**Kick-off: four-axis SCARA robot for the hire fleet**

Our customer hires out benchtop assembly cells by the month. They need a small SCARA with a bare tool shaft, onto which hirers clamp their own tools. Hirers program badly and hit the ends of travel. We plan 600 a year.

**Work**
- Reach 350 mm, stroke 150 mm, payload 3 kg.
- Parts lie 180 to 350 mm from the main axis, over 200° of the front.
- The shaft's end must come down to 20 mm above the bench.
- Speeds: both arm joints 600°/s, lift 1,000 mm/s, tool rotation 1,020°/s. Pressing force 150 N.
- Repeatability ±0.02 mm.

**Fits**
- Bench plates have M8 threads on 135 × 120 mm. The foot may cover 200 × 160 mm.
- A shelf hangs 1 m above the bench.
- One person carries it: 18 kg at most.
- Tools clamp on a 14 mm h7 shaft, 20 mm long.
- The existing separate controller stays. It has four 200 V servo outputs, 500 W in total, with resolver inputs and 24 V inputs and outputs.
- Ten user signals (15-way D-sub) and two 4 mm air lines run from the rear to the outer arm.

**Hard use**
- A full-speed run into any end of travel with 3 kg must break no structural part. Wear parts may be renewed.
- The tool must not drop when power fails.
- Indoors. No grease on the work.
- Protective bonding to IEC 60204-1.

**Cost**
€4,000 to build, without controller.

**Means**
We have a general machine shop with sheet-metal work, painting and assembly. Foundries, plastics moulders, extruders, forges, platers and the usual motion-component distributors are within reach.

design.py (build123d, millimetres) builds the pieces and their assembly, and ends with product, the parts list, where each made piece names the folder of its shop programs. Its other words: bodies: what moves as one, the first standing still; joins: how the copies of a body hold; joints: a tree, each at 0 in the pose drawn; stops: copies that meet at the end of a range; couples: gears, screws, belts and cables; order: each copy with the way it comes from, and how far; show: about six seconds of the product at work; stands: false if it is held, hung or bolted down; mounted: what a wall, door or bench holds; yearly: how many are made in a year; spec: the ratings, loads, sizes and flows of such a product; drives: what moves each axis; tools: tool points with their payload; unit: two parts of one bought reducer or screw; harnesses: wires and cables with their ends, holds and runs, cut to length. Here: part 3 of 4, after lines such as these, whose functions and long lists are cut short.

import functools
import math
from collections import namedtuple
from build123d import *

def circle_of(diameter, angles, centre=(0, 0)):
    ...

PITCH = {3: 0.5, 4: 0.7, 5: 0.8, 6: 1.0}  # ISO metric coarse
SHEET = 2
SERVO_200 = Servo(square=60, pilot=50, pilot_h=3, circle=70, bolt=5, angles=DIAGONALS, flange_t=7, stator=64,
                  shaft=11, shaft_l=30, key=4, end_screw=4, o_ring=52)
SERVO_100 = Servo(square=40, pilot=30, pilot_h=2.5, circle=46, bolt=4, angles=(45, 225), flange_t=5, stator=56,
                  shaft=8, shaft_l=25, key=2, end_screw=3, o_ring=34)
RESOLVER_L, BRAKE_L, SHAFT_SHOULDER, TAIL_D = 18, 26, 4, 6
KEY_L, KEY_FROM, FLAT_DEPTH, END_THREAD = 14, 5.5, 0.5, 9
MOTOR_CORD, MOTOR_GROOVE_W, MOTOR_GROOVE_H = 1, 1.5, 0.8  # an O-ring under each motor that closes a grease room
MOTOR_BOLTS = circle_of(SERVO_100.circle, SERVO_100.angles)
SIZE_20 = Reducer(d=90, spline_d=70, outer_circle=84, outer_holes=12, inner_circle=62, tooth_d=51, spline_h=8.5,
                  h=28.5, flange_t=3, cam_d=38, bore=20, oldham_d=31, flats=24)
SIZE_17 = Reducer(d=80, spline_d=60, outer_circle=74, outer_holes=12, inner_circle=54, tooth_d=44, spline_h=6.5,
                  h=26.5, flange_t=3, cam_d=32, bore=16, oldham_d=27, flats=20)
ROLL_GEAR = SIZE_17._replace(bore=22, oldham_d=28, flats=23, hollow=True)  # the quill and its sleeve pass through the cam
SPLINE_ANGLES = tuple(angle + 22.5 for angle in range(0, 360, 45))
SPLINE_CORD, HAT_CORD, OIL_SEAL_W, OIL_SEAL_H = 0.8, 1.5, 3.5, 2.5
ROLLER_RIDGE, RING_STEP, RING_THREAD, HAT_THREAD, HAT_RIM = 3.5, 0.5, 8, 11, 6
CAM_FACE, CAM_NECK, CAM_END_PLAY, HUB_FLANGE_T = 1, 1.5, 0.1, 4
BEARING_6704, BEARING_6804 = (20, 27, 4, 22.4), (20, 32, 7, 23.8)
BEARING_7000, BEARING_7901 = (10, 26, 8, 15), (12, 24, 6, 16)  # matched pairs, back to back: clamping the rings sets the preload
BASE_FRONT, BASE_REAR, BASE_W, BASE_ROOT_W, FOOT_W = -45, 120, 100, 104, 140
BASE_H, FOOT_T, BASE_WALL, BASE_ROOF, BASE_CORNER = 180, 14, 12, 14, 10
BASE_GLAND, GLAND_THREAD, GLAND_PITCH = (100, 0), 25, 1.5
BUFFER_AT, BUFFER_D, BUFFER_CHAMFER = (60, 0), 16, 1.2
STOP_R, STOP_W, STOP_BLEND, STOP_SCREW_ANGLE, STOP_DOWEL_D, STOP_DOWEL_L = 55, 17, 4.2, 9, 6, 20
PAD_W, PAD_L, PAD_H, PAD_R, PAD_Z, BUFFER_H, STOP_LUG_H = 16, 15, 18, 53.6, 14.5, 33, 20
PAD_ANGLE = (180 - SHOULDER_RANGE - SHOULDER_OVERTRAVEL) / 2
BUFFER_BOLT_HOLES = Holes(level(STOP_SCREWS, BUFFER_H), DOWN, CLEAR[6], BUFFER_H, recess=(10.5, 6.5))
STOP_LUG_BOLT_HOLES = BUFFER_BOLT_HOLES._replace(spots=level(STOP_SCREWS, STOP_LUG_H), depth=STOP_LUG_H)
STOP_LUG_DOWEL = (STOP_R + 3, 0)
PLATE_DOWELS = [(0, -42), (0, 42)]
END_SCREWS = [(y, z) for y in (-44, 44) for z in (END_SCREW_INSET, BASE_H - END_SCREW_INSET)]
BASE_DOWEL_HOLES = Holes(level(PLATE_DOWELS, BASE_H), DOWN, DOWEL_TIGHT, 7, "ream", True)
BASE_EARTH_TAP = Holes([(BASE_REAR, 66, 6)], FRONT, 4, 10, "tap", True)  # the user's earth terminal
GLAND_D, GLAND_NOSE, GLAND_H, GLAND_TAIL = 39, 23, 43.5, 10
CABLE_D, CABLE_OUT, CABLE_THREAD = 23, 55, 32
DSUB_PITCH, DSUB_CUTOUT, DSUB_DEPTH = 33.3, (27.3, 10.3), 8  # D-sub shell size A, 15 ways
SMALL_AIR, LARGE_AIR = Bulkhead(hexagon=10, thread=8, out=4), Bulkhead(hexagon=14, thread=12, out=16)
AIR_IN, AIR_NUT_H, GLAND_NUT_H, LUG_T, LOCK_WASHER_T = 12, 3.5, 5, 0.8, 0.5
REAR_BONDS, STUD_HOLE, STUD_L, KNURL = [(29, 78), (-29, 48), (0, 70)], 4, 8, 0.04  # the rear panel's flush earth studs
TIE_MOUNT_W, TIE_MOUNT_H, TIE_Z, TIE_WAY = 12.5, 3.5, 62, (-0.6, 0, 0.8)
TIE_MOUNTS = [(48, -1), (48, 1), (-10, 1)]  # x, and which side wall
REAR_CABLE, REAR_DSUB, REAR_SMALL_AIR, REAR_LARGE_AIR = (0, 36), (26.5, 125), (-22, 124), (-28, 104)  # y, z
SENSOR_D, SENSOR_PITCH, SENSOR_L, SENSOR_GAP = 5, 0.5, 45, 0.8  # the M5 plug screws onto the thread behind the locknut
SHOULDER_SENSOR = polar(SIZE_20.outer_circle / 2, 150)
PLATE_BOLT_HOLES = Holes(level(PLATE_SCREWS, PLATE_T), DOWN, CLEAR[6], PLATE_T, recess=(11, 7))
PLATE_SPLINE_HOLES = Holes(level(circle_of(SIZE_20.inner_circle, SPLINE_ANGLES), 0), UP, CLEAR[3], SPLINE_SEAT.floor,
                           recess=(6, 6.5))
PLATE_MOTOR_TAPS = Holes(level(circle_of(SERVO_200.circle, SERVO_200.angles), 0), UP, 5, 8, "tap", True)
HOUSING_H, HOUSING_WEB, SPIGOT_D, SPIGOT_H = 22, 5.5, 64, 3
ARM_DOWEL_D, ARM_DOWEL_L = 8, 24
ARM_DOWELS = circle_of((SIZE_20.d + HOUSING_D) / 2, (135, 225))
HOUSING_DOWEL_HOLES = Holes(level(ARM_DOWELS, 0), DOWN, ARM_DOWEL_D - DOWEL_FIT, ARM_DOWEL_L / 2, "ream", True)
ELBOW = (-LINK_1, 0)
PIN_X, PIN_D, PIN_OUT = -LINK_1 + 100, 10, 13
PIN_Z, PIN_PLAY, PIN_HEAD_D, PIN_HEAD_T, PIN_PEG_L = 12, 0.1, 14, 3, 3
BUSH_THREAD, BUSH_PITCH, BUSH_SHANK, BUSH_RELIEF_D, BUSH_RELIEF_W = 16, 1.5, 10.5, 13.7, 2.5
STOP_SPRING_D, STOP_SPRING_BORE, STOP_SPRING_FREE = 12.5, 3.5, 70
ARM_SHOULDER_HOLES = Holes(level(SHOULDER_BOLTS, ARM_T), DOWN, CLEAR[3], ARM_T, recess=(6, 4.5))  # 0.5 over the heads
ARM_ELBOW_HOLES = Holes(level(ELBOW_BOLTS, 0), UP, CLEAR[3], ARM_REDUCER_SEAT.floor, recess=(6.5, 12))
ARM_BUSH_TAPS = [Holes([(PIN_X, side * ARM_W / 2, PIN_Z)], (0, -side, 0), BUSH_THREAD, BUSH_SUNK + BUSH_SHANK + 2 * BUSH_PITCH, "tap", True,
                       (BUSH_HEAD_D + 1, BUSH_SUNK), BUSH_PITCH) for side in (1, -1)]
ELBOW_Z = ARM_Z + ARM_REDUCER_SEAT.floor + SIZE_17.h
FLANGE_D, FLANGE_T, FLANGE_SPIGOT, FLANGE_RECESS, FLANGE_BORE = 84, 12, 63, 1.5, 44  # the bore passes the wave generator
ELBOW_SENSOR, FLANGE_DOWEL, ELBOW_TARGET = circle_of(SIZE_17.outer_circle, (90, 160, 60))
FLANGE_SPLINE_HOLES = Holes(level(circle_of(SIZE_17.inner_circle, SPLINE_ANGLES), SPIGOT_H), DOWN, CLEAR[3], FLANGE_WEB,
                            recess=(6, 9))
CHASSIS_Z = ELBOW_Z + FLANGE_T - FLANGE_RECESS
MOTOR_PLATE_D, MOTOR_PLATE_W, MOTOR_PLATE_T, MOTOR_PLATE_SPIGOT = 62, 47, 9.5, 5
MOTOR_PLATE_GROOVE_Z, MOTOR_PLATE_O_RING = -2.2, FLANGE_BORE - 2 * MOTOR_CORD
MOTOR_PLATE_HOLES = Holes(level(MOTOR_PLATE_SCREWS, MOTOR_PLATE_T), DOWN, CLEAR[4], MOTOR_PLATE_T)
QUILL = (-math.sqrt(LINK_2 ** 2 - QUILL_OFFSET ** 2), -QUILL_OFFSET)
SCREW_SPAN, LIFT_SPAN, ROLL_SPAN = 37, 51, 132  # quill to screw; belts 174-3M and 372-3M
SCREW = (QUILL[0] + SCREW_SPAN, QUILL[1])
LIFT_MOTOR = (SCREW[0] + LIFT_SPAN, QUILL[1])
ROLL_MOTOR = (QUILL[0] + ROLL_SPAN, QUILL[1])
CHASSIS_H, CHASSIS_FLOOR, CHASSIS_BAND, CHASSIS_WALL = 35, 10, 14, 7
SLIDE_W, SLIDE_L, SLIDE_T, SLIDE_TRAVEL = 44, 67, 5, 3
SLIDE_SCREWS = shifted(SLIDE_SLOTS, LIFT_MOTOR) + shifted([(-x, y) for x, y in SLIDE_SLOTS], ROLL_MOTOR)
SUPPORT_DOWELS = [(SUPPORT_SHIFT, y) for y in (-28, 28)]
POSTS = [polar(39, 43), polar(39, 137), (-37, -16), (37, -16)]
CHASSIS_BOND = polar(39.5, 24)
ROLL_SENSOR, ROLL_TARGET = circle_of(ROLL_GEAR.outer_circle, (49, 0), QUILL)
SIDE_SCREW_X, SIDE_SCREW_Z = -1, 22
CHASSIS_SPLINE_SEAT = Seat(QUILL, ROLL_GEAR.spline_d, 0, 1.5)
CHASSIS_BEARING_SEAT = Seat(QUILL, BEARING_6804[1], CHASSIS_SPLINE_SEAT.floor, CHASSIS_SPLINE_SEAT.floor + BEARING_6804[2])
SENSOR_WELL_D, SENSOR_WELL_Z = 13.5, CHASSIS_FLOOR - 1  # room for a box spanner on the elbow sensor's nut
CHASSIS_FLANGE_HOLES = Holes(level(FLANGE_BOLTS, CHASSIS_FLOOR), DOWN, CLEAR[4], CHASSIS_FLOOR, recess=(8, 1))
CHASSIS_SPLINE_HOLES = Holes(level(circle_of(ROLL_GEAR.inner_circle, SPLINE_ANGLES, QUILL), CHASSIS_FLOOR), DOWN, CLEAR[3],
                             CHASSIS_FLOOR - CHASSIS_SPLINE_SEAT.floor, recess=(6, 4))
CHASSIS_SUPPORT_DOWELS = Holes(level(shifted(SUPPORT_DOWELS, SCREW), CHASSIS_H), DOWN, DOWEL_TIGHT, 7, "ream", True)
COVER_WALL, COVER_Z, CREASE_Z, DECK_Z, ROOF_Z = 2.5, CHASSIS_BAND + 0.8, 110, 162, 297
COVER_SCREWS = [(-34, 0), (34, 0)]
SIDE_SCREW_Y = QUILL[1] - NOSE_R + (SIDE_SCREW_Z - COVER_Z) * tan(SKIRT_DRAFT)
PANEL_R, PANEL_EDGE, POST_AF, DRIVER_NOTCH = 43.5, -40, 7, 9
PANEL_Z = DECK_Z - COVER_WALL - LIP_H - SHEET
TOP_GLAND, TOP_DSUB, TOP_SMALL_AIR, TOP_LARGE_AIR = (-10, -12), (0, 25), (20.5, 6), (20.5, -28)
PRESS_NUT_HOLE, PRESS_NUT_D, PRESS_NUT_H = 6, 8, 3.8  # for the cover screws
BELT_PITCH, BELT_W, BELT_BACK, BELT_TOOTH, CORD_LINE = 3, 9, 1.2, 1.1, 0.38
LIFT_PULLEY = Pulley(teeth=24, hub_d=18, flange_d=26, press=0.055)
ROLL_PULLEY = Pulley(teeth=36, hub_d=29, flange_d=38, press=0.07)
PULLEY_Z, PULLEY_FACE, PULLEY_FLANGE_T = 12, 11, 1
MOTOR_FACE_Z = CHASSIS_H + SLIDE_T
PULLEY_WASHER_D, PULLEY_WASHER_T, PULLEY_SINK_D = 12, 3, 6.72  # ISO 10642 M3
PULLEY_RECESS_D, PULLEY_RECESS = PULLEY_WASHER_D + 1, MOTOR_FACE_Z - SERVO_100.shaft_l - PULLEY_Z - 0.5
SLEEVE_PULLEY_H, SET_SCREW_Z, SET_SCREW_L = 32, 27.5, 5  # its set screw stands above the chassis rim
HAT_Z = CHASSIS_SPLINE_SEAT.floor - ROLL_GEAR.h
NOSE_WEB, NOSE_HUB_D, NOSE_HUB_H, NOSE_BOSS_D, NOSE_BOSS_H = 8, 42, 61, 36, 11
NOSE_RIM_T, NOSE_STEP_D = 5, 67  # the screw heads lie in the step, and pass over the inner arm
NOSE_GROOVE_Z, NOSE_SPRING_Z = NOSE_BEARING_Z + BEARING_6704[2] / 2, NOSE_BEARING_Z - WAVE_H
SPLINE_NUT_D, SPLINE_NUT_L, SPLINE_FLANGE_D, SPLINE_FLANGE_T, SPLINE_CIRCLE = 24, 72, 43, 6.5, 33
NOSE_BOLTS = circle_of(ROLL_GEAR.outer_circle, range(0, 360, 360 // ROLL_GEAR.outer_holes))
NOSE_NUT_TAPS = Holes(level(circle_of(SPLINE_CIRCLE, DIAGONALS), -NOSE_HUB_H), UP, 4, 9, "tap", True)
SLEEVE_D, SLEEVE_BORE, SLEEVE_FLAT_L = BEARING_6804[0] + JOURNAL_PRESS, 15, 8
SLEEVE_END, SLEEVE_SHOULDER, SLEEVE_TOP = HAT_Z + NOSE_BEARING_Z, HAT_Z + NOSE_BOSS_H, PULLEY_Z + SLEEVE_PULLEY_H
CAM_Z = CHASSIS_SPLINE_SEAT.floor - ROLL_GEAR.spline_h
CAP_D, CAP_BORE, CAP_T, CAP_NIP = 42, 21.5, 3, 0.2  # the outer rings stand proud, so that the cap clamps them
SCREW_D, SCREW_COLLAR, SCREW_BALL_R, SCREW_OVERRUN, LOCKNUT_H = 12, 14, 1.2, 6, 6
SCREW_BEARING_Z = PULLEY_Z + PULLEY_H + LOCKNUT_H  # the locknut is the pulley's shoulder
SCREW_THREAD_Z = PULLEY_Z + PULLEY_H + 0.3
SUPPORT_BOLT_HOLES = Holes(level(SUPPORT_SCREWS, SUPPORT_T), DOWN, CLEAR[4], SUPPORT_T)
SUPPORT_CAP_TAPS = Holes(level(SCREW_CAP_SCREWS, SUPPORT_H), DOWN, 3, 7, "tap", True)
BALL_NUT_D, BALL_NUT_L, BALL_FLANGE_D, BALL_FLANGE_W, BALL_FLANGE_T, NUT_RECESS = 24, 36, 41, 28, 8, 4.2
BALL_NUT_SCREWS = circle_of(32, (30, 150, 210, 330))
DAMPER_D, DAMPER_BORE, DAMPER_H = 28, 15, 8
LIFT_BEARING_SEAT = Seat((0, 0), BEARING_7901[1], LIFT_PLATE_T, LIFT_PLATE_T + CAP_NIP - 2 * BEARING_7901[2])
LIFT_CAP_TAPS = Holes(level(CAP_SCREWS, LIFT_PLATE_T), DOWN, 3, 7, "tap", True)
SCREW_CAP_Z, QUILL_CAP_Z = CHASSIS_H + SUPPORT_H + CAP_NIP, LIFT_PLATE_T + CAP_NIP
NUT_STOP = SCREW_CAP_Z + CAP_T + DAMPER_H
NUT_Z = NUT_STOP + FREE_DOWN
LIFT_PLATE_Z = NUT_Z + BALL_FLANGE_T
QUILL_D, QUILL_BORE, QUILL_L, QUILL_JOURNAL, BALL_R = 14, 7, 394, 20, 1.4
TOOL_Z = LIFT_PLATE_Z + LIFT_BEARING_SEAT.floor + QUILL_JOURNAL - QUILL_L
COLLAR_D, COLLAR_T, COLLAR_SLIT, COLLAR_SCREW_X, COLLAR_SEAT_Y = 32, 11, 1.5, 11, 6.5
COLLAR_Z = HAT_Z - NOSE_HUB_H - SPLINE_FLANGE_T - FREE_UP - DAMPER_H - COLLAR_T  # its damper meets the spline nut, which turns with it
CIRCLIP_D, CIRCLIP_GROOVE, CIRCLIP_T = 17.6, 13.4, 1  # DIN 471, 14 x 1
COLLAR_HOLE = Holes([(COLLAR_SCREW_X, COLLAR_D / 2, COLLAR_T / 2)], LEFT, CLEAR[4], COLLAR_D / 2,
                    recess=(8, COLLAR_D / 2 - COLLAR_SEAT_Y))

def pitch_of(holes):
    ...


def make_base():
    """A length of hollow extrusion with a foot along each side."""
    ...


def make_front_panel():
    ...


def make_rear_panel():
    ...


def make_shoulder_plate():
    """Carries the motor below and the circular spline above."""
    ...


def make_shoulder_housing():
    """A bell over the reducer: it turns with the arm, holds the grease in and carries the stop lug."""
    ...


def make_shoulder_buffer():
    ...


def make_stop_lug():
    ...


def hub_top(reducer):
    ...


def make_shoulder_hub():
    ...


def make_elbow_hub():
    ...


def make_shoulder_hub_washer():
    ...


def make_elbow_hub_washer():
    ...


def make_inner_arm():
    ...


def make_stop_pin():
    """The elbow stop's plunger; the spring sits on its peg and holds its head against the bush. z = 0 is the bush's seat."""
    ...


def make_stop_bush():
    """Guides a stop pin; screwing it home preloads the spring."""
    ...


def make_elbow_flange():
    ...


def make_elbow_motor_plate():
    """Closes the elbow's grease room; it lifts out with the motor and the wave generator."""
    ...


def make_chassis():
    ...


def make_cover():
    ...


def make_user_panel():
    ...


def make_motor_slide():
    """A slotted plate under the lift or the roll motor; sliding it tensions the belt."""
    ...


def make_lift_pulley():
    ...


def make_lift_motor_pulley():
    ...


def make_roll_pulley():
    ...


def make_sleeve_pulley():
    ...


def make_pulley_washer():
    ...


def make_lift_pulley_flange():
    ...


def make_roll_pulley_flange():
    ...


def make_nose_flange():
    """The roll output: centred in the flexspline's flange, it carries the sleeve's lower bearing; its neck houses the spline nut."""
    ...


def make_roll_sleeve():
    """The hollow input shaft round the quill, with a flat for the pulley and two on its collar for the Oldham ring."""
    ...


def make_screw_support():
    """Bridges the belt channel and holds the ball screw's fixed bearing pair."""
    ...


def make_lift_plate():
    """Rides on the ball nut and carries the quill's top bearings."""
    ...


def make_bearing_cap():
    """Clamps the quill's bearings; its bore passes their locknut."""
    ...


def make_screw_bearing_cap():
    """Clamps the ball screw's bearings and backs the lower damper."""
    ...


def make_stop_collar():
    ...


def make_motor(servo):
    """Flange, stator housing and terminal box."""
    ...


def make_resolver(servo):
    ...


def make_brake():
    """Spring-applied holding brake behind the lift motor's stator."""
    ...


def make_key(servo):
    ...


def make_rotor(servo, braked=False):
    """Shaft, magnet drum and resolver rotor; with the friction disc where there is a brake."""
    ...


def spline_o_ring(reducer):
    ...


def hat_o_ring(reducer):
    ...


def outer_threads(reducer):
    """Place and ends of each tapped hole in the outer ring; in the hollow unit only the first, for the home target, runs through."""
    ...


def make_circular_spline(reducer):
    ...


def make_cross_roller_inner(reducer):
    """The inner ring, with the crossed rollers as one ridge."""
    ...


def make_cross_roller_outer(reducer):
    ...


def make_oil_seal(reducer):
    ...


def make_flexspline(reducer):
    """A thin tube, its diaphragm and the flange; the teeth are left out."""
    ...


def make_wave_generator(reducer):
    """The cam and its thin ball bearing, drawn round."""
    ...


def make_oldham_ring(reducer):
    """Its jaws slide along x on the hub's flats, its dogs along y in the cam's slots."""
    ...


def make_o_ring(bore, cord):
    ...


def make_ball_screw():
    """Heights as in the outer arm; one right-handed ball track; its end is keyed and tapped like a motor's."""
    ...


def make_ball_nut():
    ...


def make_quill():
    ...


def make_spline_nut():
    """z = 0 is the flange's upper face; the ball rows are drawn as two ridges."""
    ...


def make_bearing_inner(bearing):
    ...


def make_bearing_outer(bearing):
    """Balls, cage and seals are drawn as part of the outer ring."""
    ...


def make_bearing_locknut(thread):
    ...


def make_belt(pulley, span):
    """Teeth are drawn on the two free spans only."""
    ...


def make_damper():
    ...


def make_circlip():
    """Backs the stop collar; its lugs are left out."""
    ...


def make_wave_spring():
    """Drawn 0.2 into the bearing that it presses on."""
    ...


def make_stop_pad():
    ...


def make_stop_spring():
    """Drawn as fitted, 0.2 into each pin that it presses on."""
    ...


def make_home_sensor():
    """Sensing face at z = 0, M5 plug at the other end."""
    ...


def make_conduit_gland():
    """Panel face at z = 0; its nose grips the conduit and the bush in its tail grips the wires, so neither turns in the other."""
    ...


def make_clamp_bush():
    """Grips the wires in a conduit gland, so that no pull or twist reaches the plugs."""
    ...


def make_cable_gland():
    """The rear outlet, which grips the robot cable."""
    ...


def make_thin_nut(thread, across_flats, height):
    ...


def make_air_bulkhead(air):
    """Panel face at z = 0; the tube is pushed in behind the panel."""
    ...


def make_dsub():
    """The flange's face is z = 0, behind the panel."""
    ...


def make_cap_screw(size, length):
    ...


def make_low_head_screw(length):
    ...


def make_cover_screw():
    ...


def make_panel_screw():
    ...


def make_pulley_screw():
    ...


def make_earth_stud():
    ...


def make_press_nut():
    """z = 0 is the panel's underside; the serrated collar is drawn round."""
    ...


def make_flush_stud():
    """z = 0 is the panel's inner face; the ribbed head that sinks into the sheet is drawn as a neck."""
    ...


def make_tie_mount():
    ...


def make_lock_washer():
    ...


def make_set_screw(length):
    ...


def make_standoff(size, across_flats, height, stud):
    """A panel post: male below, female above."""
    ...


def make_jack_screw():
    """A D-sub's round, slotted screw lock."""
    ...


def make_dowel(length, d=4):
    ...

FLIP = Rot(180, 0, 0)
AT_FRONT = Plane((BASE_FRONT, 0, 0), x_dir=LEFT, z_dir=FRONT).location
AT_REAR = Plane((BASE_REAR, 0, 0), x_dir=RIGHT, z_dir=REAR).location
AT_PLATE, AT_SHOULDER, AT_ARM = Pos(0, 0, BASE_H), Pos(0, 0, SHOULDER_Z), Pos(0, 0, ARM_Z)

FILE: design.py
AT_ELBOW, AT_CHASSIS = Pos(*ELBOW, ELBOW_Z) * FLIP, Pos(*ELBOW, CHASSIS_Z)
AT_QUILL, AT_SCREW, AT_PANEL = AT_CHASSIS * Pos(QUILL), AT_CHASSIS * Pos(SCREW), AT_CHASSIS * Pos(0, 0, PANEL_Z)
AT_ROLL, AT_NOSE = AT_QUILL * Pos(0, 0, CHASSIS_SPLINE_SEAT.floor) * FLIP, AT_QUILL * Pos(0, 0, HAT_Z)
AT_LIFT_PLATE, AT_SUPPORT = AT_QUILL * Pos(0, 0, LIFT_PLATE_Z), AT_SCREW * Pos(0, 0, CHASSIS_H)
AT_COLLAR, AT_SLEEVE = AT_QUILL * Pos(0, 0, COLLAR_Z), AT_QUILL * Rot(Z=180)
AT_STOP_LUG = AT_ARM * Pos(0, 0, -HOUSING_H) * Rot(Y=180)
AT_PADS = [AT_PLATE * Rot(Z=middle + side * PAD_ANGLE) * Pos(PAD_R, -side * PAD_L / 2, PAD_Z) for middle in (0, 180) for side in (-1, 1)]
AT_MOTOR_PLATE = AT_CHASSIS * Pos(0, 0, SPIGOT_H)
AT_ELBOW_ROTOR = AT_MOTOR_PLATE * Pos(0, 0, MOTOR_PLATE_T) * FLIP
AT_LIFT_ROTOR, AT_SCREW_END, AT_ROLL_ROTOR = [AT_CHASSIS * Pos(*spot, MOTOR_FACE_Z) * FLIP for spot in (LIFT_MOTOR, SCREW, ROLL_MOTOR)]
AT_ELBOW_MOTOR, AT_LIFT_MOTOR, AT_ROLL_MOTOR = [place * Rot(Z=-90) for place in (AT_ELBOW_ROTOR, AT_LIFT_ROTOR, AT_ROLL_ROTOR)]
AT_PULLEYS = [AT_CHASSIS * Pos(*spot, PULLEY_Z) for spot in (LIFT_MOTOR, SCREW, ROLL_MOTOR)] + [AT_SLEEVE * Pos(0, 0, PULLEY_Z)]
AT_PULLEY_WASHERS = [place * Pos(0, 0, PULLEY_RECESS) * FLIP for place in AT_PULLEYS[:3]]
AT_DSUBS = [AT_REAR * Pos(REAR_DSUB) * Rot(Z=90), AT_PANEL * Pos(TOP_DSUB)]
AT_SMALL_AIR = [AT_REAR * Pos(*REAR_SMALL_AIR, SHEET), AT_PANEL * Pos(*TOP_SMALL_AIR, SHEET)]
AT_LARGE_AIR = [AT_REAR * Pos(*REAR_LARGE_AIR, SHEET), AT_PANEL * Pos(*TOP_LARGE_AIR, SHEET)]
AT_GLANDS = [Pos(*BASE_GLAND, BASE_H), AT_PANEL * Pos(*TOP_GLAND, SHEET)]
AT_CABLE_GLAND = AT_REAR * Pos(*REAR_CABLE, SHEET)
SHOULDER_RING_Z = SIZE_20.spline_h + RING_STEP
ELBOW_RING_Z = FLANGE_RECESS - FLANGE_T - SIZE_17.spline_h - RING_STEP
ROLL_RING_Z = CAM_Z - RING_STEP
AT_SENSORS = [AT_SHOULDER * Pos(*SHOULDER_SENSOR, SHOULDER_RING_Z - 3 - SENSOR_GAP) * FLIP,
              AT_CHASSIS * Pos(*ELBOW_SENSOR, ELBOW_RING_Z + 3 + SENSOR_GAP),
              AT_CHASSIS * Pos(*ROLL_SENSOR, ROLL_RING_Z + 3 + SENSOR_GAP)]
AT_SENSOR_NUTS = [AT_PLATE * Pos(SHOULDER_SENSOR) * FLIP, AT_CHASSIS * Pos(*ELBOW_SENSOR, SENSOR_WELL_Z),
                  AT_CHASSIS * Pos(*ROLL_SENSOR, CHASSIS_H)]
AT_BONDS = [Pos(*BASE_GLAND, BASE_WALL), AT_CHASSIS * Pos(*CHASSIS_BOND, CHASSIS_H), *[AT_REAR * Pos(spot) * FLIP for spot in REAR_BONDS]]
AT_TIE_MOUNTS = [Plane((x, side * (BASE_W / 2 - BASE_WALL), TIE_Z), x_dir=TIE_WAY, z_dir=(0, -side, 0)).location for x, side in TIE_MOUNTS]
BELT_Z = PULLEY_Z + PULLEY_FLANGE_T + (PULLEY_FACE - BELT_W) / 2


def flange_places(motor, driven):
    """Above the motor's pulley, and below and above the driven one."""
    above = Pos(0, 0, PULLEY_FLANGE_T + PULLEY_FACE)
    return [motor * above, driven, driven * above]


def seated(frame, holes):
    """The places of screws whose heads bear on these holes' mouths, or on the floors of their counterbores."""
    way, sunk = Vector(holes.way), holes.recess[1] if holes.recess else 0
    return [frame * Plane(Vector(spot) + way * sunk, z_dir=-way).location for spot in holes.spots]


def spotted(frame, spots, z, facing=Location()):
    return [frame * Pos(*spot, z) * facing for spot in spots]


if __name__ == "__main__":
    lift_pulley, motor_slide, damper = make_lift_pulley(), make_motor_slide(), make_damper()
    lift_pulley_flange, roll_pulley_flange = make_lift_pulley_flange(), make_roll_pulley_flange()
    pulley_washer, cover_screw, press_nut = make_pulley_washer(), make_cover_screw(), make_press_nut()
    stop_pin, stop_bush = make_stop_pin(), make_stop_bush()
    assembly = Compound(children=[
        Location() * make_base(),  # Base-1
        AT_FRONT * make_front_panel(),  # Front panel-1
        AT_REAR * make_rear_panel(),  # Rear panel-1
        *[p * make_panel_screw() for p in spotted(AT_FRONT, END_SCREWS, SHEET) + spotted(AT_REAR, END_SCREWS, SHEET)],  # Panel screw
        seated(Location(), BASE_EARTH_TAP)[0] * make_earth_stud(),  # Earth stud-1
        *[p * make_lock_washer() for p in AT_BONDS + spotted(AT_PANEL, POSTS, SHEET)],  # Earth lock washer
        *[p * Pos(0, 0, LOCK_WASHER_T + LUG_T) * make_cap_screw(4, 8) for p in AT_BONDS[:2]],  # Earth screw
        *[p * make_flush_stud() for p in spotted(AT_REAR, REAR_BONDS, 0)],  # Panel earth stud
        *[p * Pos(0, 0, LOCK_WASHER_T + LUG_T) * make_thin_nut(4, 7, 3.2) for p in AT_BONDS[2:]],  # Panel earth nut
        *[p * make_tie_mount() for p in AT_TIE_MOUNTS],  # Tie mount
        AT_CABLE_GLAND * make_cable_gland(),  # Cable gland-1
        AT_REAR * Pos(*REAR_CABLE, -GLAND_NUT_H) * make_thin_nut(CABLE_THREAD, 38, GLAND_NUT_H),  # Cable gland nut-1
        *[p * make_conduit_gland() for p in AT_GLANDS],  # Conduit gland
        *[p * Pos(0, 0, -GLAND_TAIL) * make_clamp_bush() for p in AT_GLANDS],  # Cable clamp bush
        AT_PANEL * Pos(*TOP_GLAND, -GLAND_NUT_H) * make_thin_nut(GLAND_THREAD, 30, GLAND_NUT_H),  # Conduit gland nut-1
        *[p * make_dsub() for p in AT_DSUBS],  # User socket
        *[p * Pos(side * DSUB_PITCH / 2, 0, SHEET) * make_jack_screw() for p in AT_DSUBS for side in (-1, 1)],  # Jack screw
        *[p * make_air_bulkhead(SMALL_AIR) for p in AT_SMALL_AIR],  # Small air bulkhead
        *[p * Pos(0, 0, -SHEET - AIR_NUT_H) * make_thin_nut(SMALL_AIR.thread, SMALL_AIR.hexagon, AIR_NUT_H) for p in AT_SMALL_AIR],  # Small bulkhead nut
        *[p * make_air_bulkhead(LARGE_AIR) for p in AT_LARGE_AIR],  # Large air bulkhead
        *[p * Pos(0, 0, -SHEET - AIR_NUT_H) * make_thin_nut(LARGE_AIR.thread, LARGE_AIR.hexagon, AIR_NUT_H) for p in AT_LARGE_AIR],  # Large bulkhead nut
        AT_PLATE * make_shoulder_buffer(),  # Shoulder buffer-1
        *[p * make_cap_screw(6, 40) for p in seated(AT_PLATE, BUFFER_BOLT_HOLES)],  # Buffer screw
        AT_PLATE * Pos(*BUFFER_AT, -STOP_DOWEL_L / 2) * make_dowel(STOP_DOWEL_L, STOP_DOWEL_D),  # Stop dowel-1
        AT_STOP_LUG * Pos(*STOP_LUG_DOWEL, -STOP_DOWEL_L / 2) * make_dowel(STOP_DOWEL_L, STOP_DOWEL_D),  # Stop dowel-2
        *[p * make_stop_pad() for p in AT_PADS],  # Stop pad

        AT_PLATE * make_shoulder_plate(),  # Shoulder plate-1
        *[p * make_dowel(14) for p in spotted(AT_PLATE, PLATE_DOWELS, -BASE_DOWEL_HOLES.depth)],  # Plate dowel
        *[p * make_cap_screw(6, 16) for p in seated(AT_PLATE, PLATE_BOLT_HOLES)],  # Plate screw
        AT_PLATE * Pos(0, 0, MOTOR_GROOVE_H / 2) * make_o_ring(SERVO_200.o_ring, MOTOR_CORD),  # Shoulder motor O-ring-1
        AT_PLATE * make_motor(SERVO_200),  # Shoulder motor-1
        AT_PLATE * Pos(0, 0, -SERVO_200.stator) * make_resolver(SERVO_200),  # Shoulder resolver-1
        AT_PLATE * make_rotor(SERVO_200),  # Shoulder rotor-1
        AT_PLATE * make_key(SERVO_200),  # Shoulder key-1
        *[p * Pos(0, 0, SERVO_200.flange_t) * make_cap_screw(5, 14) for p in seated(AT_PLATE, PLATE_MOTOR_TAPS)],  # Shoulder motor screw
        AT_SHOULDER * make_shoulder_hub(),  # Shoulder hub-1
        AT_SHOULDER * make_oldham_ring(SIZE_20),  # Shoulder Oldham ring-1
        AT_SHOULDER * Pos(0, 0, hub_top(SIZE_20)) * make_shoulder_hub_washer(),  # Shoulder hub washer-1
        AT_SHOULDER * Pos(0, 0, hub_top(SIZE_20) + SHEET) * make_cap_screw(4, 10),  # Shoulder shaft screw-1
        AT_SHOULDER * make_wave_generator(SIZE_20),  # Shoulder wave generator-1
        AT_SHOULDER * make_circular_spline(SIZE_20),  # Shoulder circular spline-1
        AT_SHOULDER * make_flexspline(SIZE_20),  # Shoulder flexspline-1
        AT_SHOULDER * make_cross_roller_inner(SIZE_20),  # Shoulder bearing inner ring-1
        AT_SHOULDER * make_cross_roller_outer(SIZE_20),  # Shoulder bearing outer ring-1
        AT_SHOULDER * make_oil_seal(SIZE_20),  # Shoulder oil seal-1
        AT_SHOULDER * Pos(0, 0, 0.4 * SPLINE_CORD) * make_o_ring(*spline_o_ring(SIZE_20)),  # Shoulder spline O-ring-1
        AT_SHOULDER * Pos(0, 0, SIZE_20.h - 0.4 * HAT_CORD) * make_o_ring(*hat_o_ring(SIZE_20)),  # Shoulder output O-ring-1
        *[p * make_cap_screw(3, 30) for p in seated(AT_PLATE, PLATE_SPLINE_HOLES)],  # Shoulder spline screw
        *[p * make_home_sensor() for p in AT_SENSORS],  # Home sensor
        *[p * make_thin_nut(SENSOR_D, 8, 2.5) for p in AT_SENSOR_NUTS],  # Sensor nut

        AT_ARM * make_shoulder_housing(),  # Shoulder housing-1
        AT_STOP_LUG * make_stop_lug(),  # Stop lug-1
        *[p * make_cap_screw(6, 25) for p in seated(AT_STOP_LUG, STOP_LUG_BOLT_HOLES)],  # Shoulder stop screw
        AT_SHOULDER * Pos(*SHOULDER_SENSOR, SHOULDER_RING_Z) * FLIP * make_cap_screw(3, 5),  # Shoulder home target-1
        *[p * make_dowel(ARM_DOWEL_L, ARM_DOWEL_D) for p in spotted(AT_ARM, ARM_DOWELS, -HOUSING_DOWEL_HOLES.depth)],  # Housing dowel
        AT_ARM * make_inner_arm(),  # Inner arm-1
        *[p * make_cap_screw(3, 45) for p in seated(AT_ARM, ARM_SHOULDER_HOLES)],  # Shoulder output screw
        *[seated(AT_ARM, tap)[0] * stop_pin for tap in ARM_BUSH_TAPS],  # Stop pin
        *[seated(AT_ARM, tap)[0] * stop_bush for tap in ARM_BUSH_TAPS],  # Stop bush
        AT_ARM * Pos(PIN_X, 0, PIN_Z) * Rot(X=90) * make_stop_spring(),  # Stop spring-1
        *[p * make_cap_screw(3, 30) for p in seated(AT_ARM, ARM_ELBOW_HOLES)],  # Elbow output screw

        AT_ELBOW * make_wave_generator(SIZE_17),  # Elbow wave generator-1
        AT_ELBOW * make_circular_spline(SIZE_17),  # Elbow circular spline-1
        AT_ELBOW * make_flexspline(SIZE_17),  # Elbow flexspline-1
        AT_ELBOW * make_cross_roller_inner(SIZE_17),  # Elbow bearing inner ring-1
        AT_ELBOW * make_cross_roller_outer(SIZE_17),  # Elbow bearing outer ring-1
        AT_ELBOW * make_oil_seal(SIZE_17),  # Elbow oil seal-1
        AT_ELBOW * Pos(0, 0, 0.4 * SPLINE_CORD) * make_o_ring(*spline_o_ring(SIZE_17)),  # Elbow spline O-ring-1
        AT_ELBOW * Pos(0, 0, SIZE_17.h - 0.4 * HAT_CORD) * make_o_ring(*hat_o_ring(SIZE_17)),  # Elbow output O-ring-1
        AT_CHASSIS * Pos(*ELBOW_TARGET, ELBOW_RING_Z) * make_cap_screw(3, 5),  # Elbow home target-1
        AT_CHASSIS * make_elbow_flange(),  # Elbow flange-1
        *[p * make_cap_screw(3, 16) for p in seated(AT_CHASSIS, FLANGE_SPLINE_HOLES)],  # Elbow spline screw
        AT_CHASSIS * Pos(*FLANGE_DOWEL, -7) * make_dowel(14),  # Flange dowel-1
        *[p * make_cap_screw(4, 16) for p in seated(AT_CHASSIS, CHASSIS_FLANGE_HOLES)],  # Flange screw
        AT_MOTOR_PLATE * make_elbow_motor_plate(),  # Elbow motor plate-1
        AT_MOTOR_PLATE * Pos(0, 0, MOTOR_PLATE_GROOVE_Z) * make_o_ring(MOTOR_PLATE_O_RING + 0.2, MOTOR_CORD),  # Motor plate O-ring-1
        *[p * make_cap_screw(4, 16) for p in seated(AT_MOTOR_PLATE, MOTOR_PLATE_HOLES)],  # Motor plate screw
        AT_ELBOW_MOTOR * Pos(0, 0, MOTOR_GROOVE_H / 2) * make_o_ring(SERVO_100.o_ring, MOTOR_CORD),  # Elbow motor O-ring-1
        AT_ELBOW_MOTOR * make_motor(SERVO_100),  # Elbow motor-1
        AT_ELBOW_MOTOR * Pos(0, 0, -SERVO_100.stator) * make_resolver(SERVO_100),  # Elbow resolver-1
        AT_ELBOW_ROTOR * make_rotor(SERVO_100),  # Elbow rotor-1
        AT_ELBOW_ROTOR * make_key(SERVO_100),  # Elbow key-1
        *[p * make_cap_screw(4, 10) for p in spotted(AT_ELBOW_MOTOR, MOTOR_BOLTS, -SERVO_100.flange_t, FLIP)],  # Elbow motor screw
        AT_ELBOW * make_elbow_hub(),  # Elbow hub-1
        AT_ELBOW * make_oldham_ring(SIZE_17),  # Elbow Oldham ring-1
        AT_ELBOW * Pos(0, 0, hub_top(SIZE_17)) * make_elbow_hub_washer(),  # Elbow hub washer-1
        AT_ELBOW * Pos(0, 0, hub_top(SIZE_17) + SHEET) * make_cap_screw(3, 12),  # Elbow shaft screw-1

        AT_CHASSIS * make_chassis(),  # Outer arm chassis-1
        AT_CHASSIS * Pos(*LIFT_MOTOR, CHASSIS_H) * motor_slide,  # Motor slide-1
        AT_ROLL_ROTOR * Rot(Z=180) * motor_slide,  # Motor slide-2
        *[p * make_cap_screw(4, 12) for p in spotted(AT_CHASSIS, SLIDE_SCREWS, CHASSIS_H + SLIDE_T)],  # Slide screw
        AT_LIFT_MOTOR * make_motor(SERVO_100),  # Lift motor-1
        AT_LIFT_MOTOR * Pos(0, 0, -SERVO_100.stator) * make_brake(),  # Lift brake-1
        AT_LIFT_MOTOR * Pos(0, 0, -SERVO_100.stator - BRAKE_L) * make_resolver(SERVO_100),  # Lift resolver-1
        AT_LIFT_ROTOR * make_rotor(SERVO_100, braked=True),  # Lift rotor-1
        *[p * make_cap_screw(4, 10) for p in spotted(AT_LIFT_MOTOR, MOTOR_BOLTS, -SERVO_100.flange_t, FLIP)],  # Lift motor screw
        AT_ROLL_MOTOR * make_motor(SERVO_100),  # Roll motor-1
        AT_ROLL_MOTOR * Pos(0, 0, -SERVO_100.stator) * make_resolver(SERVO_100),  # Roll resolver-1
        AT_ROLL_ROTOR * make_rotor(SERVO_100),  # Roll rotor-1
        *[p * make_cap_screw(4, 10) for p in spotted(AT_ROLL_MOTOR, MOTOR_BOLTS, -SERVO_100.flange_t, FLIP)],  # Roll motor screw
        AT_PULLEYS[0] * make_lift_motor_pulley(),  # Lift motor pulley-1
        AT_PULLEYS[1] * lift_pulley,  # Lift pulley-1
        AT_PULLEYS[2] * make_roll_pulley(),  # Roll pulley-1
        AT_PULLEYS[3] * make_sleeve_pulley(),  # Sleeve pulley-1
        *[p * lift_pulley_flange for p in flange_places(*AT_PULLEYS[:2])],  # Lift pulley flange
        *[p * roll_pulley_flange for p in flange_places(*AT_PULLEYS[2:])],  # Roll pulley flange
        *[p * make_key(SERVO_100) for p in (AT_LIFT_ROTOR, AT_SCREW_END, AT_ROLL_ROTOR)],  # Pulley key
        *[p * pulley_washer for p in AT_PULLEY_WASHERS],  # Pulley washer
        *[p * Pos(0, 0, PULLEY_WASHER_T) * make_pulley_screw() for p in AT_PULLEY_WASHERS],  # Pulley screw
        AT_PULLEYS[3] * Pos(SLEEVE_D / 2 - FLAT_DEPTH + SET_SCREW_L, 0, SET_SCREW_Z) * Rot(Y=90) * make_set_screw(SET_SCREW_L),  # Pulley set screw-1
        AT_SCREW * Pos(0, 0, BELT_Z) * make_belt(LIFT_PULLEY, LIFT_SPAN),  # Lift belt-1
        AT_QUILL * Pos(0, 0, BELT_Z) * make_belt(ROLL_PULLEY, ROLL_SPAN),  # Roll belt-1

        AT_SLEEVE * make_roll_sleeve(),  # Roll sleeve-1
        AT_QUILL * Pos(0, 0, CHASSIS_BEARING_SEAT.mouth) * make_bearing_inner(BEARING_6804),  # Upper sleeve bearing inner ring-1
        AT_QUILL * Pos(0, 0, CHASSIS_BEARING_SEAT.mouth) * make_bearing_outer(BEARING_6804),  # Upper sleeve bearing outer ring-1
        AT_QUILL * Pos(0, 0, SLEEVE_END) * make_bearing_inner(BEARING_6704),  # Lower sleeve bearing inner ring-1
        AT_QUILL * Pos(0, 0, SLEEVE_END) * make_bearing_outer(BEARING_6704),  # Lower sleeve bearing outer ring-1
        AT_NOSE * Pos(0, 0, NOSE_SPRING_Z) * make_wave_spring(),  # Sleeve wave spring-1
        AT_NOSE * Pos(0, 0, NOSE_GROOVE_Z) * make_o_ring(BEARING_6704[1] - 0.2, MOTOR_CORD),  # Sleeve bearing O-ring-1
        AT_SLEEVE * Pos(0, 0, CAM_Z - CAM_FACE) * make_oldham_ring(ROLL_GEAR),  # Roll Oldham ring-1
        AT_ROLL * make_wave_generator(ROLL_GEAR),  # Roll wave generator-1
        AT_ROLL * make_circular_spline(ROLL_GEAR),  # Roll circular spline-1
        AT_ROLL * make_flexspline(ROLL_GEAR),  # Roll flexspline-1
        AT_ROLL * make_cross_roller_inner(ROLL_GEAR),  # Roll bearing inner ring-1
        AT_ROLL * make_cross_roller_outer(ROLL_GEAR),  # Roll bearing outer ring-1
        AT_ROLL * make_oil_seal(ROLL_GEAR),  # Roll oil seal-1
        AT_ROLL * Pos(0, 0, 0.4 * SPLINE_CORD) * make_o_ring(*spline_o_ring(ROLL_GEAR)),  # Roll spline O-ring-1
        AT_ROLL * Pos(0, 0, ROLL_GEAR.h - 0.4 * HAT_CORD) * make_o_ring(*hat_o_ring(ROLL_GEAR)),  # Roll output O-ring-1
        AT_CHASSIS * Pos(*ROLL_TARGET, ROLL_RING_Z) * make_cap_screw(3, 5),  # Roll home target-1
        *[p * make_cap_screw(3, 16) for p in seated(AT_CHASSIS, CHASSIS_SPLINE_HOLES)],  # Roll spline screw
        AT_NOSE * make_nose_flange(),  # Nose flange-1
        *[p * make_cap_screw(3, 16) for p in spotted(AT_NOSE, NOSE_BOLTS, -NOSE_RIM_T, FLIP)],  # Roll output screw
        AT_NOSE * Pos(0, 0, -NOSE_HUB_H) * make_spline_nut(),  # Spline nut-1
        *[p * Pos(0, 0, SPLINE_FLANGE_T - NUT_RECESS) * make_cap_screw(4, 10) for p in seated(AT_NOSE, NOSE_NUT_TAPS)],  # Spline nut screw
        AT_QUILL * Pos(0, 0, TOOL_Z) * make_quill(),  # Quill-1
        AT_COLLAR * make_stop_collar(),  # Stop collar-1
        seated(AT_COLLAR, COLLAR_HOLE)[0] * make_cap_screw(4, 16),  # Collar screw-1
        AT_COLLAR * Pos(0, 0, -CIRCLIP_T) * make_circlip(),  # Collar circlip-1

        AT_SUPPORT * make_screw_support(),  # Screw support-1
        *[p * make_dowel(14) for p in spotted(AT_SUPPORT, SUPPORT_DOWELS, -CHASSIS_SUPPORT_DOWELS.depth)],  # Support dowel
        *[p * make_cap_screw(4, 16) for p in seated(AT_SUPPORT, SUPPORT_BOLT_HOLES)],  # Support screw

        *[AT_SCREW * Pos(0, 0, SCREW_BEARING_Z + k * BEARING_7000[2]) * make_bearing_inner(BEARING_7000) for k in (0, 1)],  # Screw bearing inner ring
        *[AT_SCREW * Pos(0, 0, SCREW_BEARING_Z + k * BEARING_7000[2]) * make_bearing_outer(BEARING_7000) for k in (0, 1)],  # Screw bearing outer ring
        AT_SCREW * Pos(0, 0, SCREW_BEARING_Z) * FLIP * make_bearing_locknut(BEARING_7000[0]),  # Screw locknut-1
        AT_SCREW * Pos(0, 0, SCREW_CAP_Z) * make_screw_bearing_cap(),  # Screw bearing cap-1
        AT_LIFT_PLATE * Pos(0, 0, QUILL_CAP_Z) * make_bearing_cap(),  # Bearing cap-1
        *[p * Pos(0, 0, CAP_NIP + CAP_T) * make_cap_screw(3, 8) for p in seated(AT_SUPPORT, SUPPORT_CAP_TAPS) + seated(AT_LIFT_PLATE, LIFT_CAP_TAPS)],  # Cap screw
        AT_SCREW * make_ball_screw(),  # Ball screw-1
        AT_SCREW * Pos(0, 0, NUT_Z) * make_ball_nut(),  # Ball nut-1
        *[p * make_cap_screw(4, 12) for p in spotted(AT_SCREW, BALL_NUT_SCREWS, NUT_Z + NUT_RECESS, FLIP)],  # Ball nut screw
        *[p * damper for p in (AT_SCREW * Pos(0, 0, NUT_STOP - DAMPER_H), AT_COLLAR * Pos(0, 0, COLLAR_T))],  # Lift damper
        AT_LIFT_PLATE * make_lift_plate(),  # Lift plate-1
        *[AT_LIFT_PLATE * Pos(0, 0, LIFT_BEARING_SEAT.floor + k * BEARING_7901[2]) * make_bearing_inner(BEARING_7901) for k in (0, 1)],  # Quill bearing inner ring
        *[AT_LIFT_PLATE * Pos(0, 0, LIFT_BEARING_SEAT.floor + k * BEARING_7901[2]) * make_bearing_outer(BEARING_7901) for k in (0, 1)],  # Quill bearing outer ring
        AT_LIFT_PLATE * Pos(0, 0, QUILL_CAP_Z) * make_bearing_locknut(BEARING_7901[0]),  # Quill locknut-1

        *[p * make_standoff(4, POST_AF, PANEL_Z - CHASSIS_H, 8) for p in spotted(AT_CHASSIS, POSTS, CHASSIS_H)],  # Panel post
        AT_PANEL * make_user_panel(),  # User panel-1
        *[p * press_nut for p in spotted(AT_PANEL, COVER_SCREWS, 0)],  # Cover nut
        *[p * make_low_head_screw(8) for p in spotted(AT_PANEL, POSTS, SHEET + LOCK_WASHER_T)],  # Post screw
        AT_CHASSIS * make_cover(),  # Cover-1
        *[p * cover_screw for p in spotted(AT_CHASSIS, COVER_SCREWS, DECK_Z)],  # Cover screw
        AT_CHASSIS * Pos(SIDE_SCREW_X, SIDE_SCREW_Y - 0.02, SIDE_SCREW_Z) * Rot(X=90) * make_low_head_screw(12),  # Cover side screw-1
    ])


# ================================================================ Parts list
PAINT, GREY_PLASTIC = "#c2c2b9 paint", "#c2c2b9 plastic"


def made(folder, material, finish, *threads):
    return {"folder": folder, "material": material, "finish": finish, **({"threads": list(threads)} if threads else {})}


def male(d, start, end, pitch=None):
    return {"male": True, "d": d, "pitch": pitch or PITCH[d], "from": [0, 0, start], "to": [0, 0, end]}


def female(d, start, end, pitch=None, spot=(0, 0)):
    return {"male": False, "d": d, "pitch": pitch or PITCH[d], "from": [*spot, start], "to": [*spot, end]}


def tapped(hole):
    mouth = Vector(hole.spots[0])
    return {"male": False, "d": hole.d, "pitch": pitch_of(hole), "from": list(mouth), "to": list(mouth + Vector(hole.way) * hole.depth)}


def bought(name, material, finish, grams, *threads):
    return {"bought": name, "material": material, "finish": finish, "grams": grams, **({"threads": list(threads)} if threads else {})}


def servo_pieces(joint, servo, name, grams):
    return {f"{joint} motor": bought(name, "steel", "black paint", grams[0]),
            f"{joint} rotor": bought(name, "steel", "steel", grams[1], female(servo.end_screw, servo.shaft_l, servo.shaft_l - END_THREAD)),
            f"{joint} resolver": bought(name, "steel", "dark grey paint", grams[2])}


def reducer_pieces(joint, name, reducer, grams):
    inner = [female(3, reducer.spline_h, reducer.spline_h + RING_THREAD, spot=spot) for spot in circle_of(reducer.inner_circle, SPLINE_ANGLES)]
    outer = [female(3, mouth, end, spot=spot) for spot, mouth, end in outer_threads(reducer)]
    return {f"{joint} circular spline": bought(name, "steel", "steel", grams[0]),
            f"{joint} flexspline": bought(name, "steel", "steel", grams[1]),
            f"{joint} wave generator": bought(name, "steel", "steel", grams[2]),
            f"{joint} Oldham ring": bought(name, "steel", "steel", grams[5]),
            f"{joint} bearing inner ring": bought(name, "steel", "steel", grams[3], *inner),
            f"{joint} bearing outer ring": bought(name, "steel", "steel", grams[4], *outer),
            f"{joint} oil seal": bought(name, "rubber NBR", "black rubber", 3),
            f"{joint} spline O-ring": {"bought": "ORING {}x{}".format(*spline_o_ring(reducer)), "material": "rubber NBR"},
            f"{joint} output O-ring": {"bought": "ORING {}x{}".format(*hat_o_ring(reducer)), "material": "rubber NBR"}}


def bearing_pieces(place, name, *grams):
    return {f"{place} bearing {side} ring": bought(name, "steel", "steel", mass) for side, mass in zip(("inner", "outer"), grams)}


# Socket cap screws: size, length, count.
CAP_SCREW_LIST = {
    "Earth screw": (4, 8, 2), "Buffer screw": (6, 40, 2), "Plate screw": (6, 16, 4), "Shoulder motor screw": (5, 14, 4),
    "Shoulder home target": (3, 5, 1), "Shoulder shaft screw": (4, 10, 1), "Shoulder spline screw": (3, 30, 8),
    "Shoulder stop screw": (6, 25, 2), "Shoulder output screw": (3, 45, 8), "Elbow output screw": (3, 30, 8),
    "Elbow home target": (3, 5, 1), "Elbow spline screw": (3, 16, 8), "Flange screw": (4, 16, 6), "Elbow motor screw": (4, 10, 2),
    "Motor plate screw": (4, 16, 2), "Elbow shaft screw": (3, 12, 1), "Slide screw": (4, 12, 6), "Lift motor screw": (4, 10, 2),
    "Roll motor screw": (4, 10, 2), "Roll home target": (3, 5, 1), "Roll spline screw": (3, 16, 8), "Roll output screw": (3, 16, 12),
    "Spline nut screw": (4, 10, 4), "Collar screw": (4, 16, 1), "Support screw": (4, 16, 4), "Cap screw": (3, 8, 8),
    "Ball nut screw": (4, 12, 4)}
COUNTS = {**{name: count for name, (size, length, count) in CAP_SCREW_LIST.items()},
          "Plate dowel": 2, "Support dowel": 2, "Housing dowel": 2, "Stop pin": 2, "Stop bush": 2, "Motor slide": 2, "Panel post": 4,
          "Post screw": 4, "Cover screw": 2, "Cover nut": 2, "Panel earth stud": 3, "Panel earth nut": 3, "Tie mount": 3,
          "Screw bearing inner ring": 2, "Screw bearing outer ring": 2, "Quill bearing inner ring": 2, "Quill bearing outer ring": 2}
LIFT_SERVO = "AC servo motor 200 V 100 W, 40 mm flange, keyed shaft, with resolver and 24 V holding brake"
BALL_SCREW, BALL_SPLINE = "ground ball screw 12x12 with flanged nut", "hollow ball spline 14 with long flanged nut 24x72"
MATCHED = "25 deg, matched DB with light preload"

PIECES = {
    "Base": made("base", "aluminium 6063-T6", PAINT),
    "Front panel": made("front_panel", "steel DC01", PAINT),
    "Rear panel": made("rear_panel", "steel DC01", PAINT),
    "Shoulder plate": made("shoulder_plate", "aluminium 6061-T6", "aluminium"),
    "Shoulder hub": made("shoulder_hub", "steel C45", "blackened steel"),
    "Shoulder hub washer": made("shoulder_hub_washer", "steel DC01", "zinc steel"),
    "Shoulder housing": made("shoulder_housing", "aluminium 6061-T6", PAINT),
    "Shoulder buffer": made("shoulder_buffer", "aluminium 6061-T6", "aluminium"),
    "Stop lug": made("stop_lug", "aluminium 6061-T6", "aluminium"),
    "Inner arm": made("inner_arm", "aluminium A356", PAINT, *map(tapped, ARM_BUSH_TAPS)),
    "Elbow flange": made("elbow_flange", "aluminium 6061-T6", "aluminium"),
    "Elbow motor plate": made("elbow_motor_plate", "aluminium 6061-T6", "aluminium"),
    "Elbow hub": made("elbow_hub", "steel C45", "blackened steel"),
    "Elbow hub washer": made("elbow_hub_washer", "steel DC01", "zinc steel"),
    "Outer arm chassis": made("chassis", "aluminium A356", PAINT),
    "Motor slide": made("motor_slide", "mild steel S235", "zinc steel"),
    "Lift pulley": made("lift_pulley", "aluminium 6061-T6", "aluminium"),
    "Roll pulley": made("roll_pulley", "aluminium 6061-T6", "aluminium"),
    "Sleeve pulley": made("sleeve_pulley", "aluminium 6061-T6", "aluminium"),
    "Lift pulley flange": made("lift_pulley_flange", "aluminium 6061-T6", "aluminium"),
    "Roll pulley flange": made("roll_pulley_flange", "aluminium 6061-T6", "aluminium"),
    "Roll sleeve": made("roll_sleeve", "steel C45", "blackened steel"),
    "Nose flange": made("nose_flange", "aluminium 6061-T6", "aluminium"),
    "Stop collar": made("stop_collar", "steel C45", "blackened steel"),
    "Screw support": made("screw_support", "aluminium 6061-T6", "aluminium"),
    "Bearing cap": made("bearing_cap", "mild steel S235", "zinc steel"),
    "Pulley washer": made("pulley_washer", "mild steel S235", "zinc steel"),
    "Lift plate": made("lift_plate", "aluminium 6061-T6", "aluminium"),
    "User panel": made("user_panel", "steel DC01", PAINT),
    "Cover": made("cover", "ABS V0", GREY_PLASTIC),
    "Stop pin": made("stop_pin", "acetal (POM)", GREY_PLASTIC),
    "Stop bush": made("stop_bush", "free-cutting steel 11SMnPb30", "zinc steel", male(BUSH_THREAD, -BUSH_RELIEF_W, -BUSH_SHANK, BUSH_PITCH)),
    "Screw bearing cap": made("screw_bearing_cap", "mild steel S235", "zinc steel"),
    "Lift motor pulley": made("lift_motor_pulley", "aluminium 6061-T6", "aluminium"),

    **servo_pieces("Shoulder", SERVO_200, "AC servo motor 200 V 200 W, 60 mm flange, keyed shaft, with oil seal and resolver", (680, 230, 90)),
    **servo_pieces("Elbow", SERVO_100, "AC servo motor 200 V 100 W, 40 mm flange, keyed shaft, with oil seal and resolver", (330, 115, 55)),
    **servo_pieces("Lift", SERVO_100, LIFT_SERVO, (330, 130, 55)),
    "Lift brake": bought(LIFT_SERVO, "steel", "blackened steel", 200),
    **servo_pieces("Roll", SERVO_100, "AC servo motor 200 V 100 W, 6000 rpm at most, 40 mm flange, keyed shaft, with resolver", (330, 115, 55)),
    **reducer_pieces("Shoulder", "strain wave reducer size 20, 50:1, hat type with crossed rollers and Oldham ring", SIZE_20,
                     (115, 55, 75, 215, 300, 10)),
    **reducer_pieces("Elbow", "strain wave reducer size 17, 50:1, hat type with crossed rollers and Oldham ring", SIZE_17,
                     (62, 45, 42, 160, 255, 9)),
    **reducer_pieces("Roll", "strain wave reducer size 17, 30:1, hollow hat type with crossed rollers and Oldham ring", ROLL_GEAR,
                     (62, 45, 34, 160, 258, 6)),
    **{f"{joint} motor O-ring": {"bought": f"ORING {servo.o_ring}x{MOTOR_CORD}", "material": "rubber NBR"}
       for joint, servo in (("Shoulder", SERVO_200), ("Elbow", SERVO_100))},
    "Motor plate O-ring": {"bought": f"ORING {MOTOR_PLATE_O_RING}x{MOTOR_CORD}", "material": "rubber NBR"},
    "Sleeve bearing O-ring": {"bought": f"ORING {BEARING_6704[1]}x{MOTOR_CORD}", "material": "rubber NBR"},
    "Sleeve wave spring": {**bought("wave spring washer for a 27 bore, 2.5 free, 40 N at 1.5", "spring steel", "blackened steel", 0.4), "flexible": True},
    "Collar circlip": {**bought("circlip DIN 471 14x1", "spring steel", "blackened steel", 0.7), "flexible": True},
    "Shoulder key": bought(f"parallel key DIN 6885 A 4x4x{KEY_L}", "steel", "steel", 1.7),
    **{name: bought(f"parallel key DIN 6885 A 2x2x{KEY_L}", "steel", "steel", 0.4) for name in ("Elbow key", "Pulley key")},
    "Ball screw": bought(BALL_SCREW, "steel", "steel", 200, male(BEARING_7000[0], SCREW_THREAD_Z, SCREW_BEARING_Z + 1, 1),
                         female(SERVO_100.end_screw, MOTOR_FACE_Z - SERVO_100.shaft_l, MOTOR_FACE_Z - SERVO_100.shaft_l + END_THREAD)),
    "Ball nut": bought(BALL_SCREW, "steel", "steel", 120),
    "Quill": bought(BALL_SPLINE, "steel", "steel", 333, male(BEARING_7901[0], QUILL_L, QUILL_L - LOCKNUT_H - 3, 1)),
    "Spline nut": bought(BALL_SPLINE, "steel", "steel", 200),
    **bearing_pieces("Upper sleeve", "sealed thin ball bearing 6804-2RS, 20x32x7", 6, 12),
    **bearing_pieces("Lower sleeve", "sealed thin ball bearing 6704-2RS, 20x27x4", 2, 4),
    **bearing_pieces("Screw", f"sealed angular contact ball bearing 7000, 10x26x8, {MATCHED}", 6, 13),
    **bearing_pieces("Quill", f"sealed angular contact ball bearing 7901, 12x24x6, {MATCHED}", 4, 7),
    "Screw locknut": bought("self-locking locknut M10x1", "steel", "blackened steel", 5, female(BEARING_7000[0], 0, LOCKNUT_H, 1)),
    "Quill locknut": bought("self-locking locknut M12x1", "steel", "blackened steel", 6, female(BEARING_7901[0], 0, LOCKNUT_H, 1)),
    "Lift belt": bought("timing belt 174-3M-9", "rubber CR", "black rubber", 4),
    "Roll belt": bought("timing belt 372-3M-9", "rubber CR", "black rubber", 9),
    "Lift damper": bought(f"urethane damper ring {DAMPER_D}x{DAMPER_BORE}x{DAMPER_H}, self-adhesive", "TPU", "#b8862e plastic", 4),
    "Stop pad": bought("urethane block 16x18x15, 95 Shore A", "TPU", "#b8862e plastic", 5),
    "Stop spring": bought(f"urethane spring {STOP_SPRING_D}x{STOP_SPRING_BORE}, {STOP_SPRING_FREE} free, 95 Shore A, greased",
                          "TPU", "#b8862e plastic", 9),
    "Home sensor": bought("inductive proximity sensor M5x0.5, 1.5 mm range, 24 V, with M5 plug", "stainless steel", "steel", 5,
                          male(SENSOR_D, 0, SENSOR_L, SENSOR_PITCH)),
    "Sensor nut": {"bought": "ISO4035 M5x0.5"},

    "Cable gland": bought("cable gland M32x1.5", "PA6", "#b4b4ac plastic", 55, male(CABLE_THREAD, 0, -GLAND_TAIL, GLAND_PITCH)),
    "Cable gland nut": bought("gland locknut M32x1.5", "PA6", "grey plastic", 3, female(CABLE_THREAD, 0, GLAND_NUT_H, GLAND_PITCH)),
    "Conduit gland": bought("conduit gland M25x1.5 with clamping cap", "PA6", "#b4b4ac plastic", 40,
                            male(GLAND_THREAD, 0, -GLAND_TAIL, GLAND_PITCH)),
    "Cable clamp bush": bought("slit rubber clamping insert for an M25 gland", "rubber NBR", "black rubber", 2),
    "Conduit gland nut": bought("gland locknut M25x1.5", "PA6", "grey plastic", 2, female(GLAND_THREAD, 0, GLAND_NUT_H, GLAND_PITCH)),
    "User socket": bought("D-sub socket, 15 ways, solder cups, M3 nuts", "steel", "zinc steel", 9,
                          *[female(3, 0, -4, spot=(side * DSUB_PITCH / 2, 0)) for side in (-1, 1)]),
    "Jack screw": bought("round slotted D-sub screw lock M3x6", "steel", "zinc steel", 1, male(3, 0, -6)),
    "Small air bulkhead": bought("bulkhead air fitting for 4 mm tube", "brass", "nickel", 7, male(SMALL_AIR.thread, 0, -AIR_IN, 0.75)),
    "Small bulkhead nut": bought("bulkhead nut M8x0.75", "brass", "nickel", 1, female(SMALL_AIR.thread, 0, AIR_NUT_H, 0.75)),
    "Large air bulkhead": bought("bulkhead air coupling for 4 mm tube", "brass", "nickel", 22, male(LARGE_AIR.thread, 0, -AIR_IN, 1)),
    "Large bulkhead nut": bought("bulkhead nut M12x1", "brass", "nickel", 2, female(LARGE_AIR.thread, 0, AIR_NUT_H, 1)),
    "Tie mount": bought("self-adhesive cable tie mount 12.5x12.5", "PA6", "white plastic", 0.3),
    "Panel post": bought("hexagon standoff M4x120, male and female", "steel", "zinc steel", 40, male(4, 0, -8),
                         female(4, PANEL_Z - CHASSIS_H, PANEL_Z - CHASSIS_H - END_THREAD)),

    **{name: {"bought": f"ISO4762 M{size}x{length}"} for name, (size, length, count) in CAP_SCREW_LIST.items()},
    "Panel screw": bought("small-head countersunk screw M4x10", "steel", "zinc steel", 1, male(4, -1.5, -10)),
    "Shoulder output screw": {"bought": "ISO4762 M3x45", "finish": "zinc steel"},
    "Earth lock washer": bought("serrated lock washer DIN 6798 A4.3", "steel", "zinc steel", 0.1),
    "Earth stud": bought("earth terminal screw M4x8", "steel", "zinc steel", 3, male(4, 0, -8)),
    "Panel earth stud": bought("self-clinching flush stud M4x8, knurled head", "steel", "zinc steel", 0.8, male(4, 0, SHEET - STUD_L)),
    "Panel earth nut": {"bought": "ISO4032 M4"},
    "Cover nut": bought("knurled press-in nut M4 for 2 mm sheet", "steel", "zinc steel", 1.3, female(4, SHEET - 0.1, -PRESS_NUT_H)),
    "Post screw": bought("low-head socket screw M4x8", "steel", "zinc steel", 1, male(4, 0, -8)),
    "Cover side screw": bought("low-head socket screw M4x12", "steel", "zinc steel", 1.5, male(4, 0, -12)),
    "Cover screw": {"bought": "ISO7045 M4x10", "finish": "blackened steel"},
    "Pulley set screw": {"bought": f"ISO4026 M4x{SET_SCREW_L}"},
    "Pulley screw": {"bought": "ISO10642 M3x10"},
    "Housing dowel": bought(f"hardened dowel pin ISO 8734 {ARM_DOWEL_D} m6 x {ARM_DOWEL_L}", "steel", "steel", 9.4),
    "Stop dowel": bought(f"hardened dowel pin ISO 8734 {STOP_DOWEL_D} m6 x {STOP_DOWEL_L}", "steel", "steel", 4.4),
    **{name: {"bought": "ISO2338 4x14"} for name in ("Plate dowel", "Flange dowel", "Support dowel")},
}


def copies(*names):
    """Every copy of these pieces; a name that ends in its number stands for itself."""
    return [copy for name in names for copy in
            ([name] if name[-1].isdigit() else [f"{name}-{k + 1}" for k in range(COUNTS.get(name, 1))])]


def some(name, first, last):
    return [f"{name}-{k}" for k in range(first, last + 1)]


def reducer_fixed(joint):
    return f"{joint} circular spline", f"{joint} bearing inner ring"


def reducer_output(joint):
    return f"{joint} flexspline", f"{joint} bearing outer ring", f"{joint} oil seal"


def reducer_unit(joint):
    return *reducer_fixed(joint), *reducer_output(joint)


def servo_unit(joint):
    return f"{joint} motor", f"{joint} resolver", f"{joint} rotor"


def rotor_train(joint):
    return copies(*[f"{joint} {name}" for name in ("rotor", "key", "hub", "Oldham ring", "hub washer", "shaft screw", "wave generator")])


def pulley_fixing(k):
    return f"Pulley key-{k}", f"Pulley washer-{k}", f"Pulley screw-{k}"


def panel_fittings(k):
    return [f"User socket-{k}", *some("Jack screw", 2 * k - 1, 2 * k), f"Small air bulkhead-{k}", f"Small bulkhead nut-{k}",
            f"Large air bulkhead-{k}", f"Large bulkhead nut-{k}"]
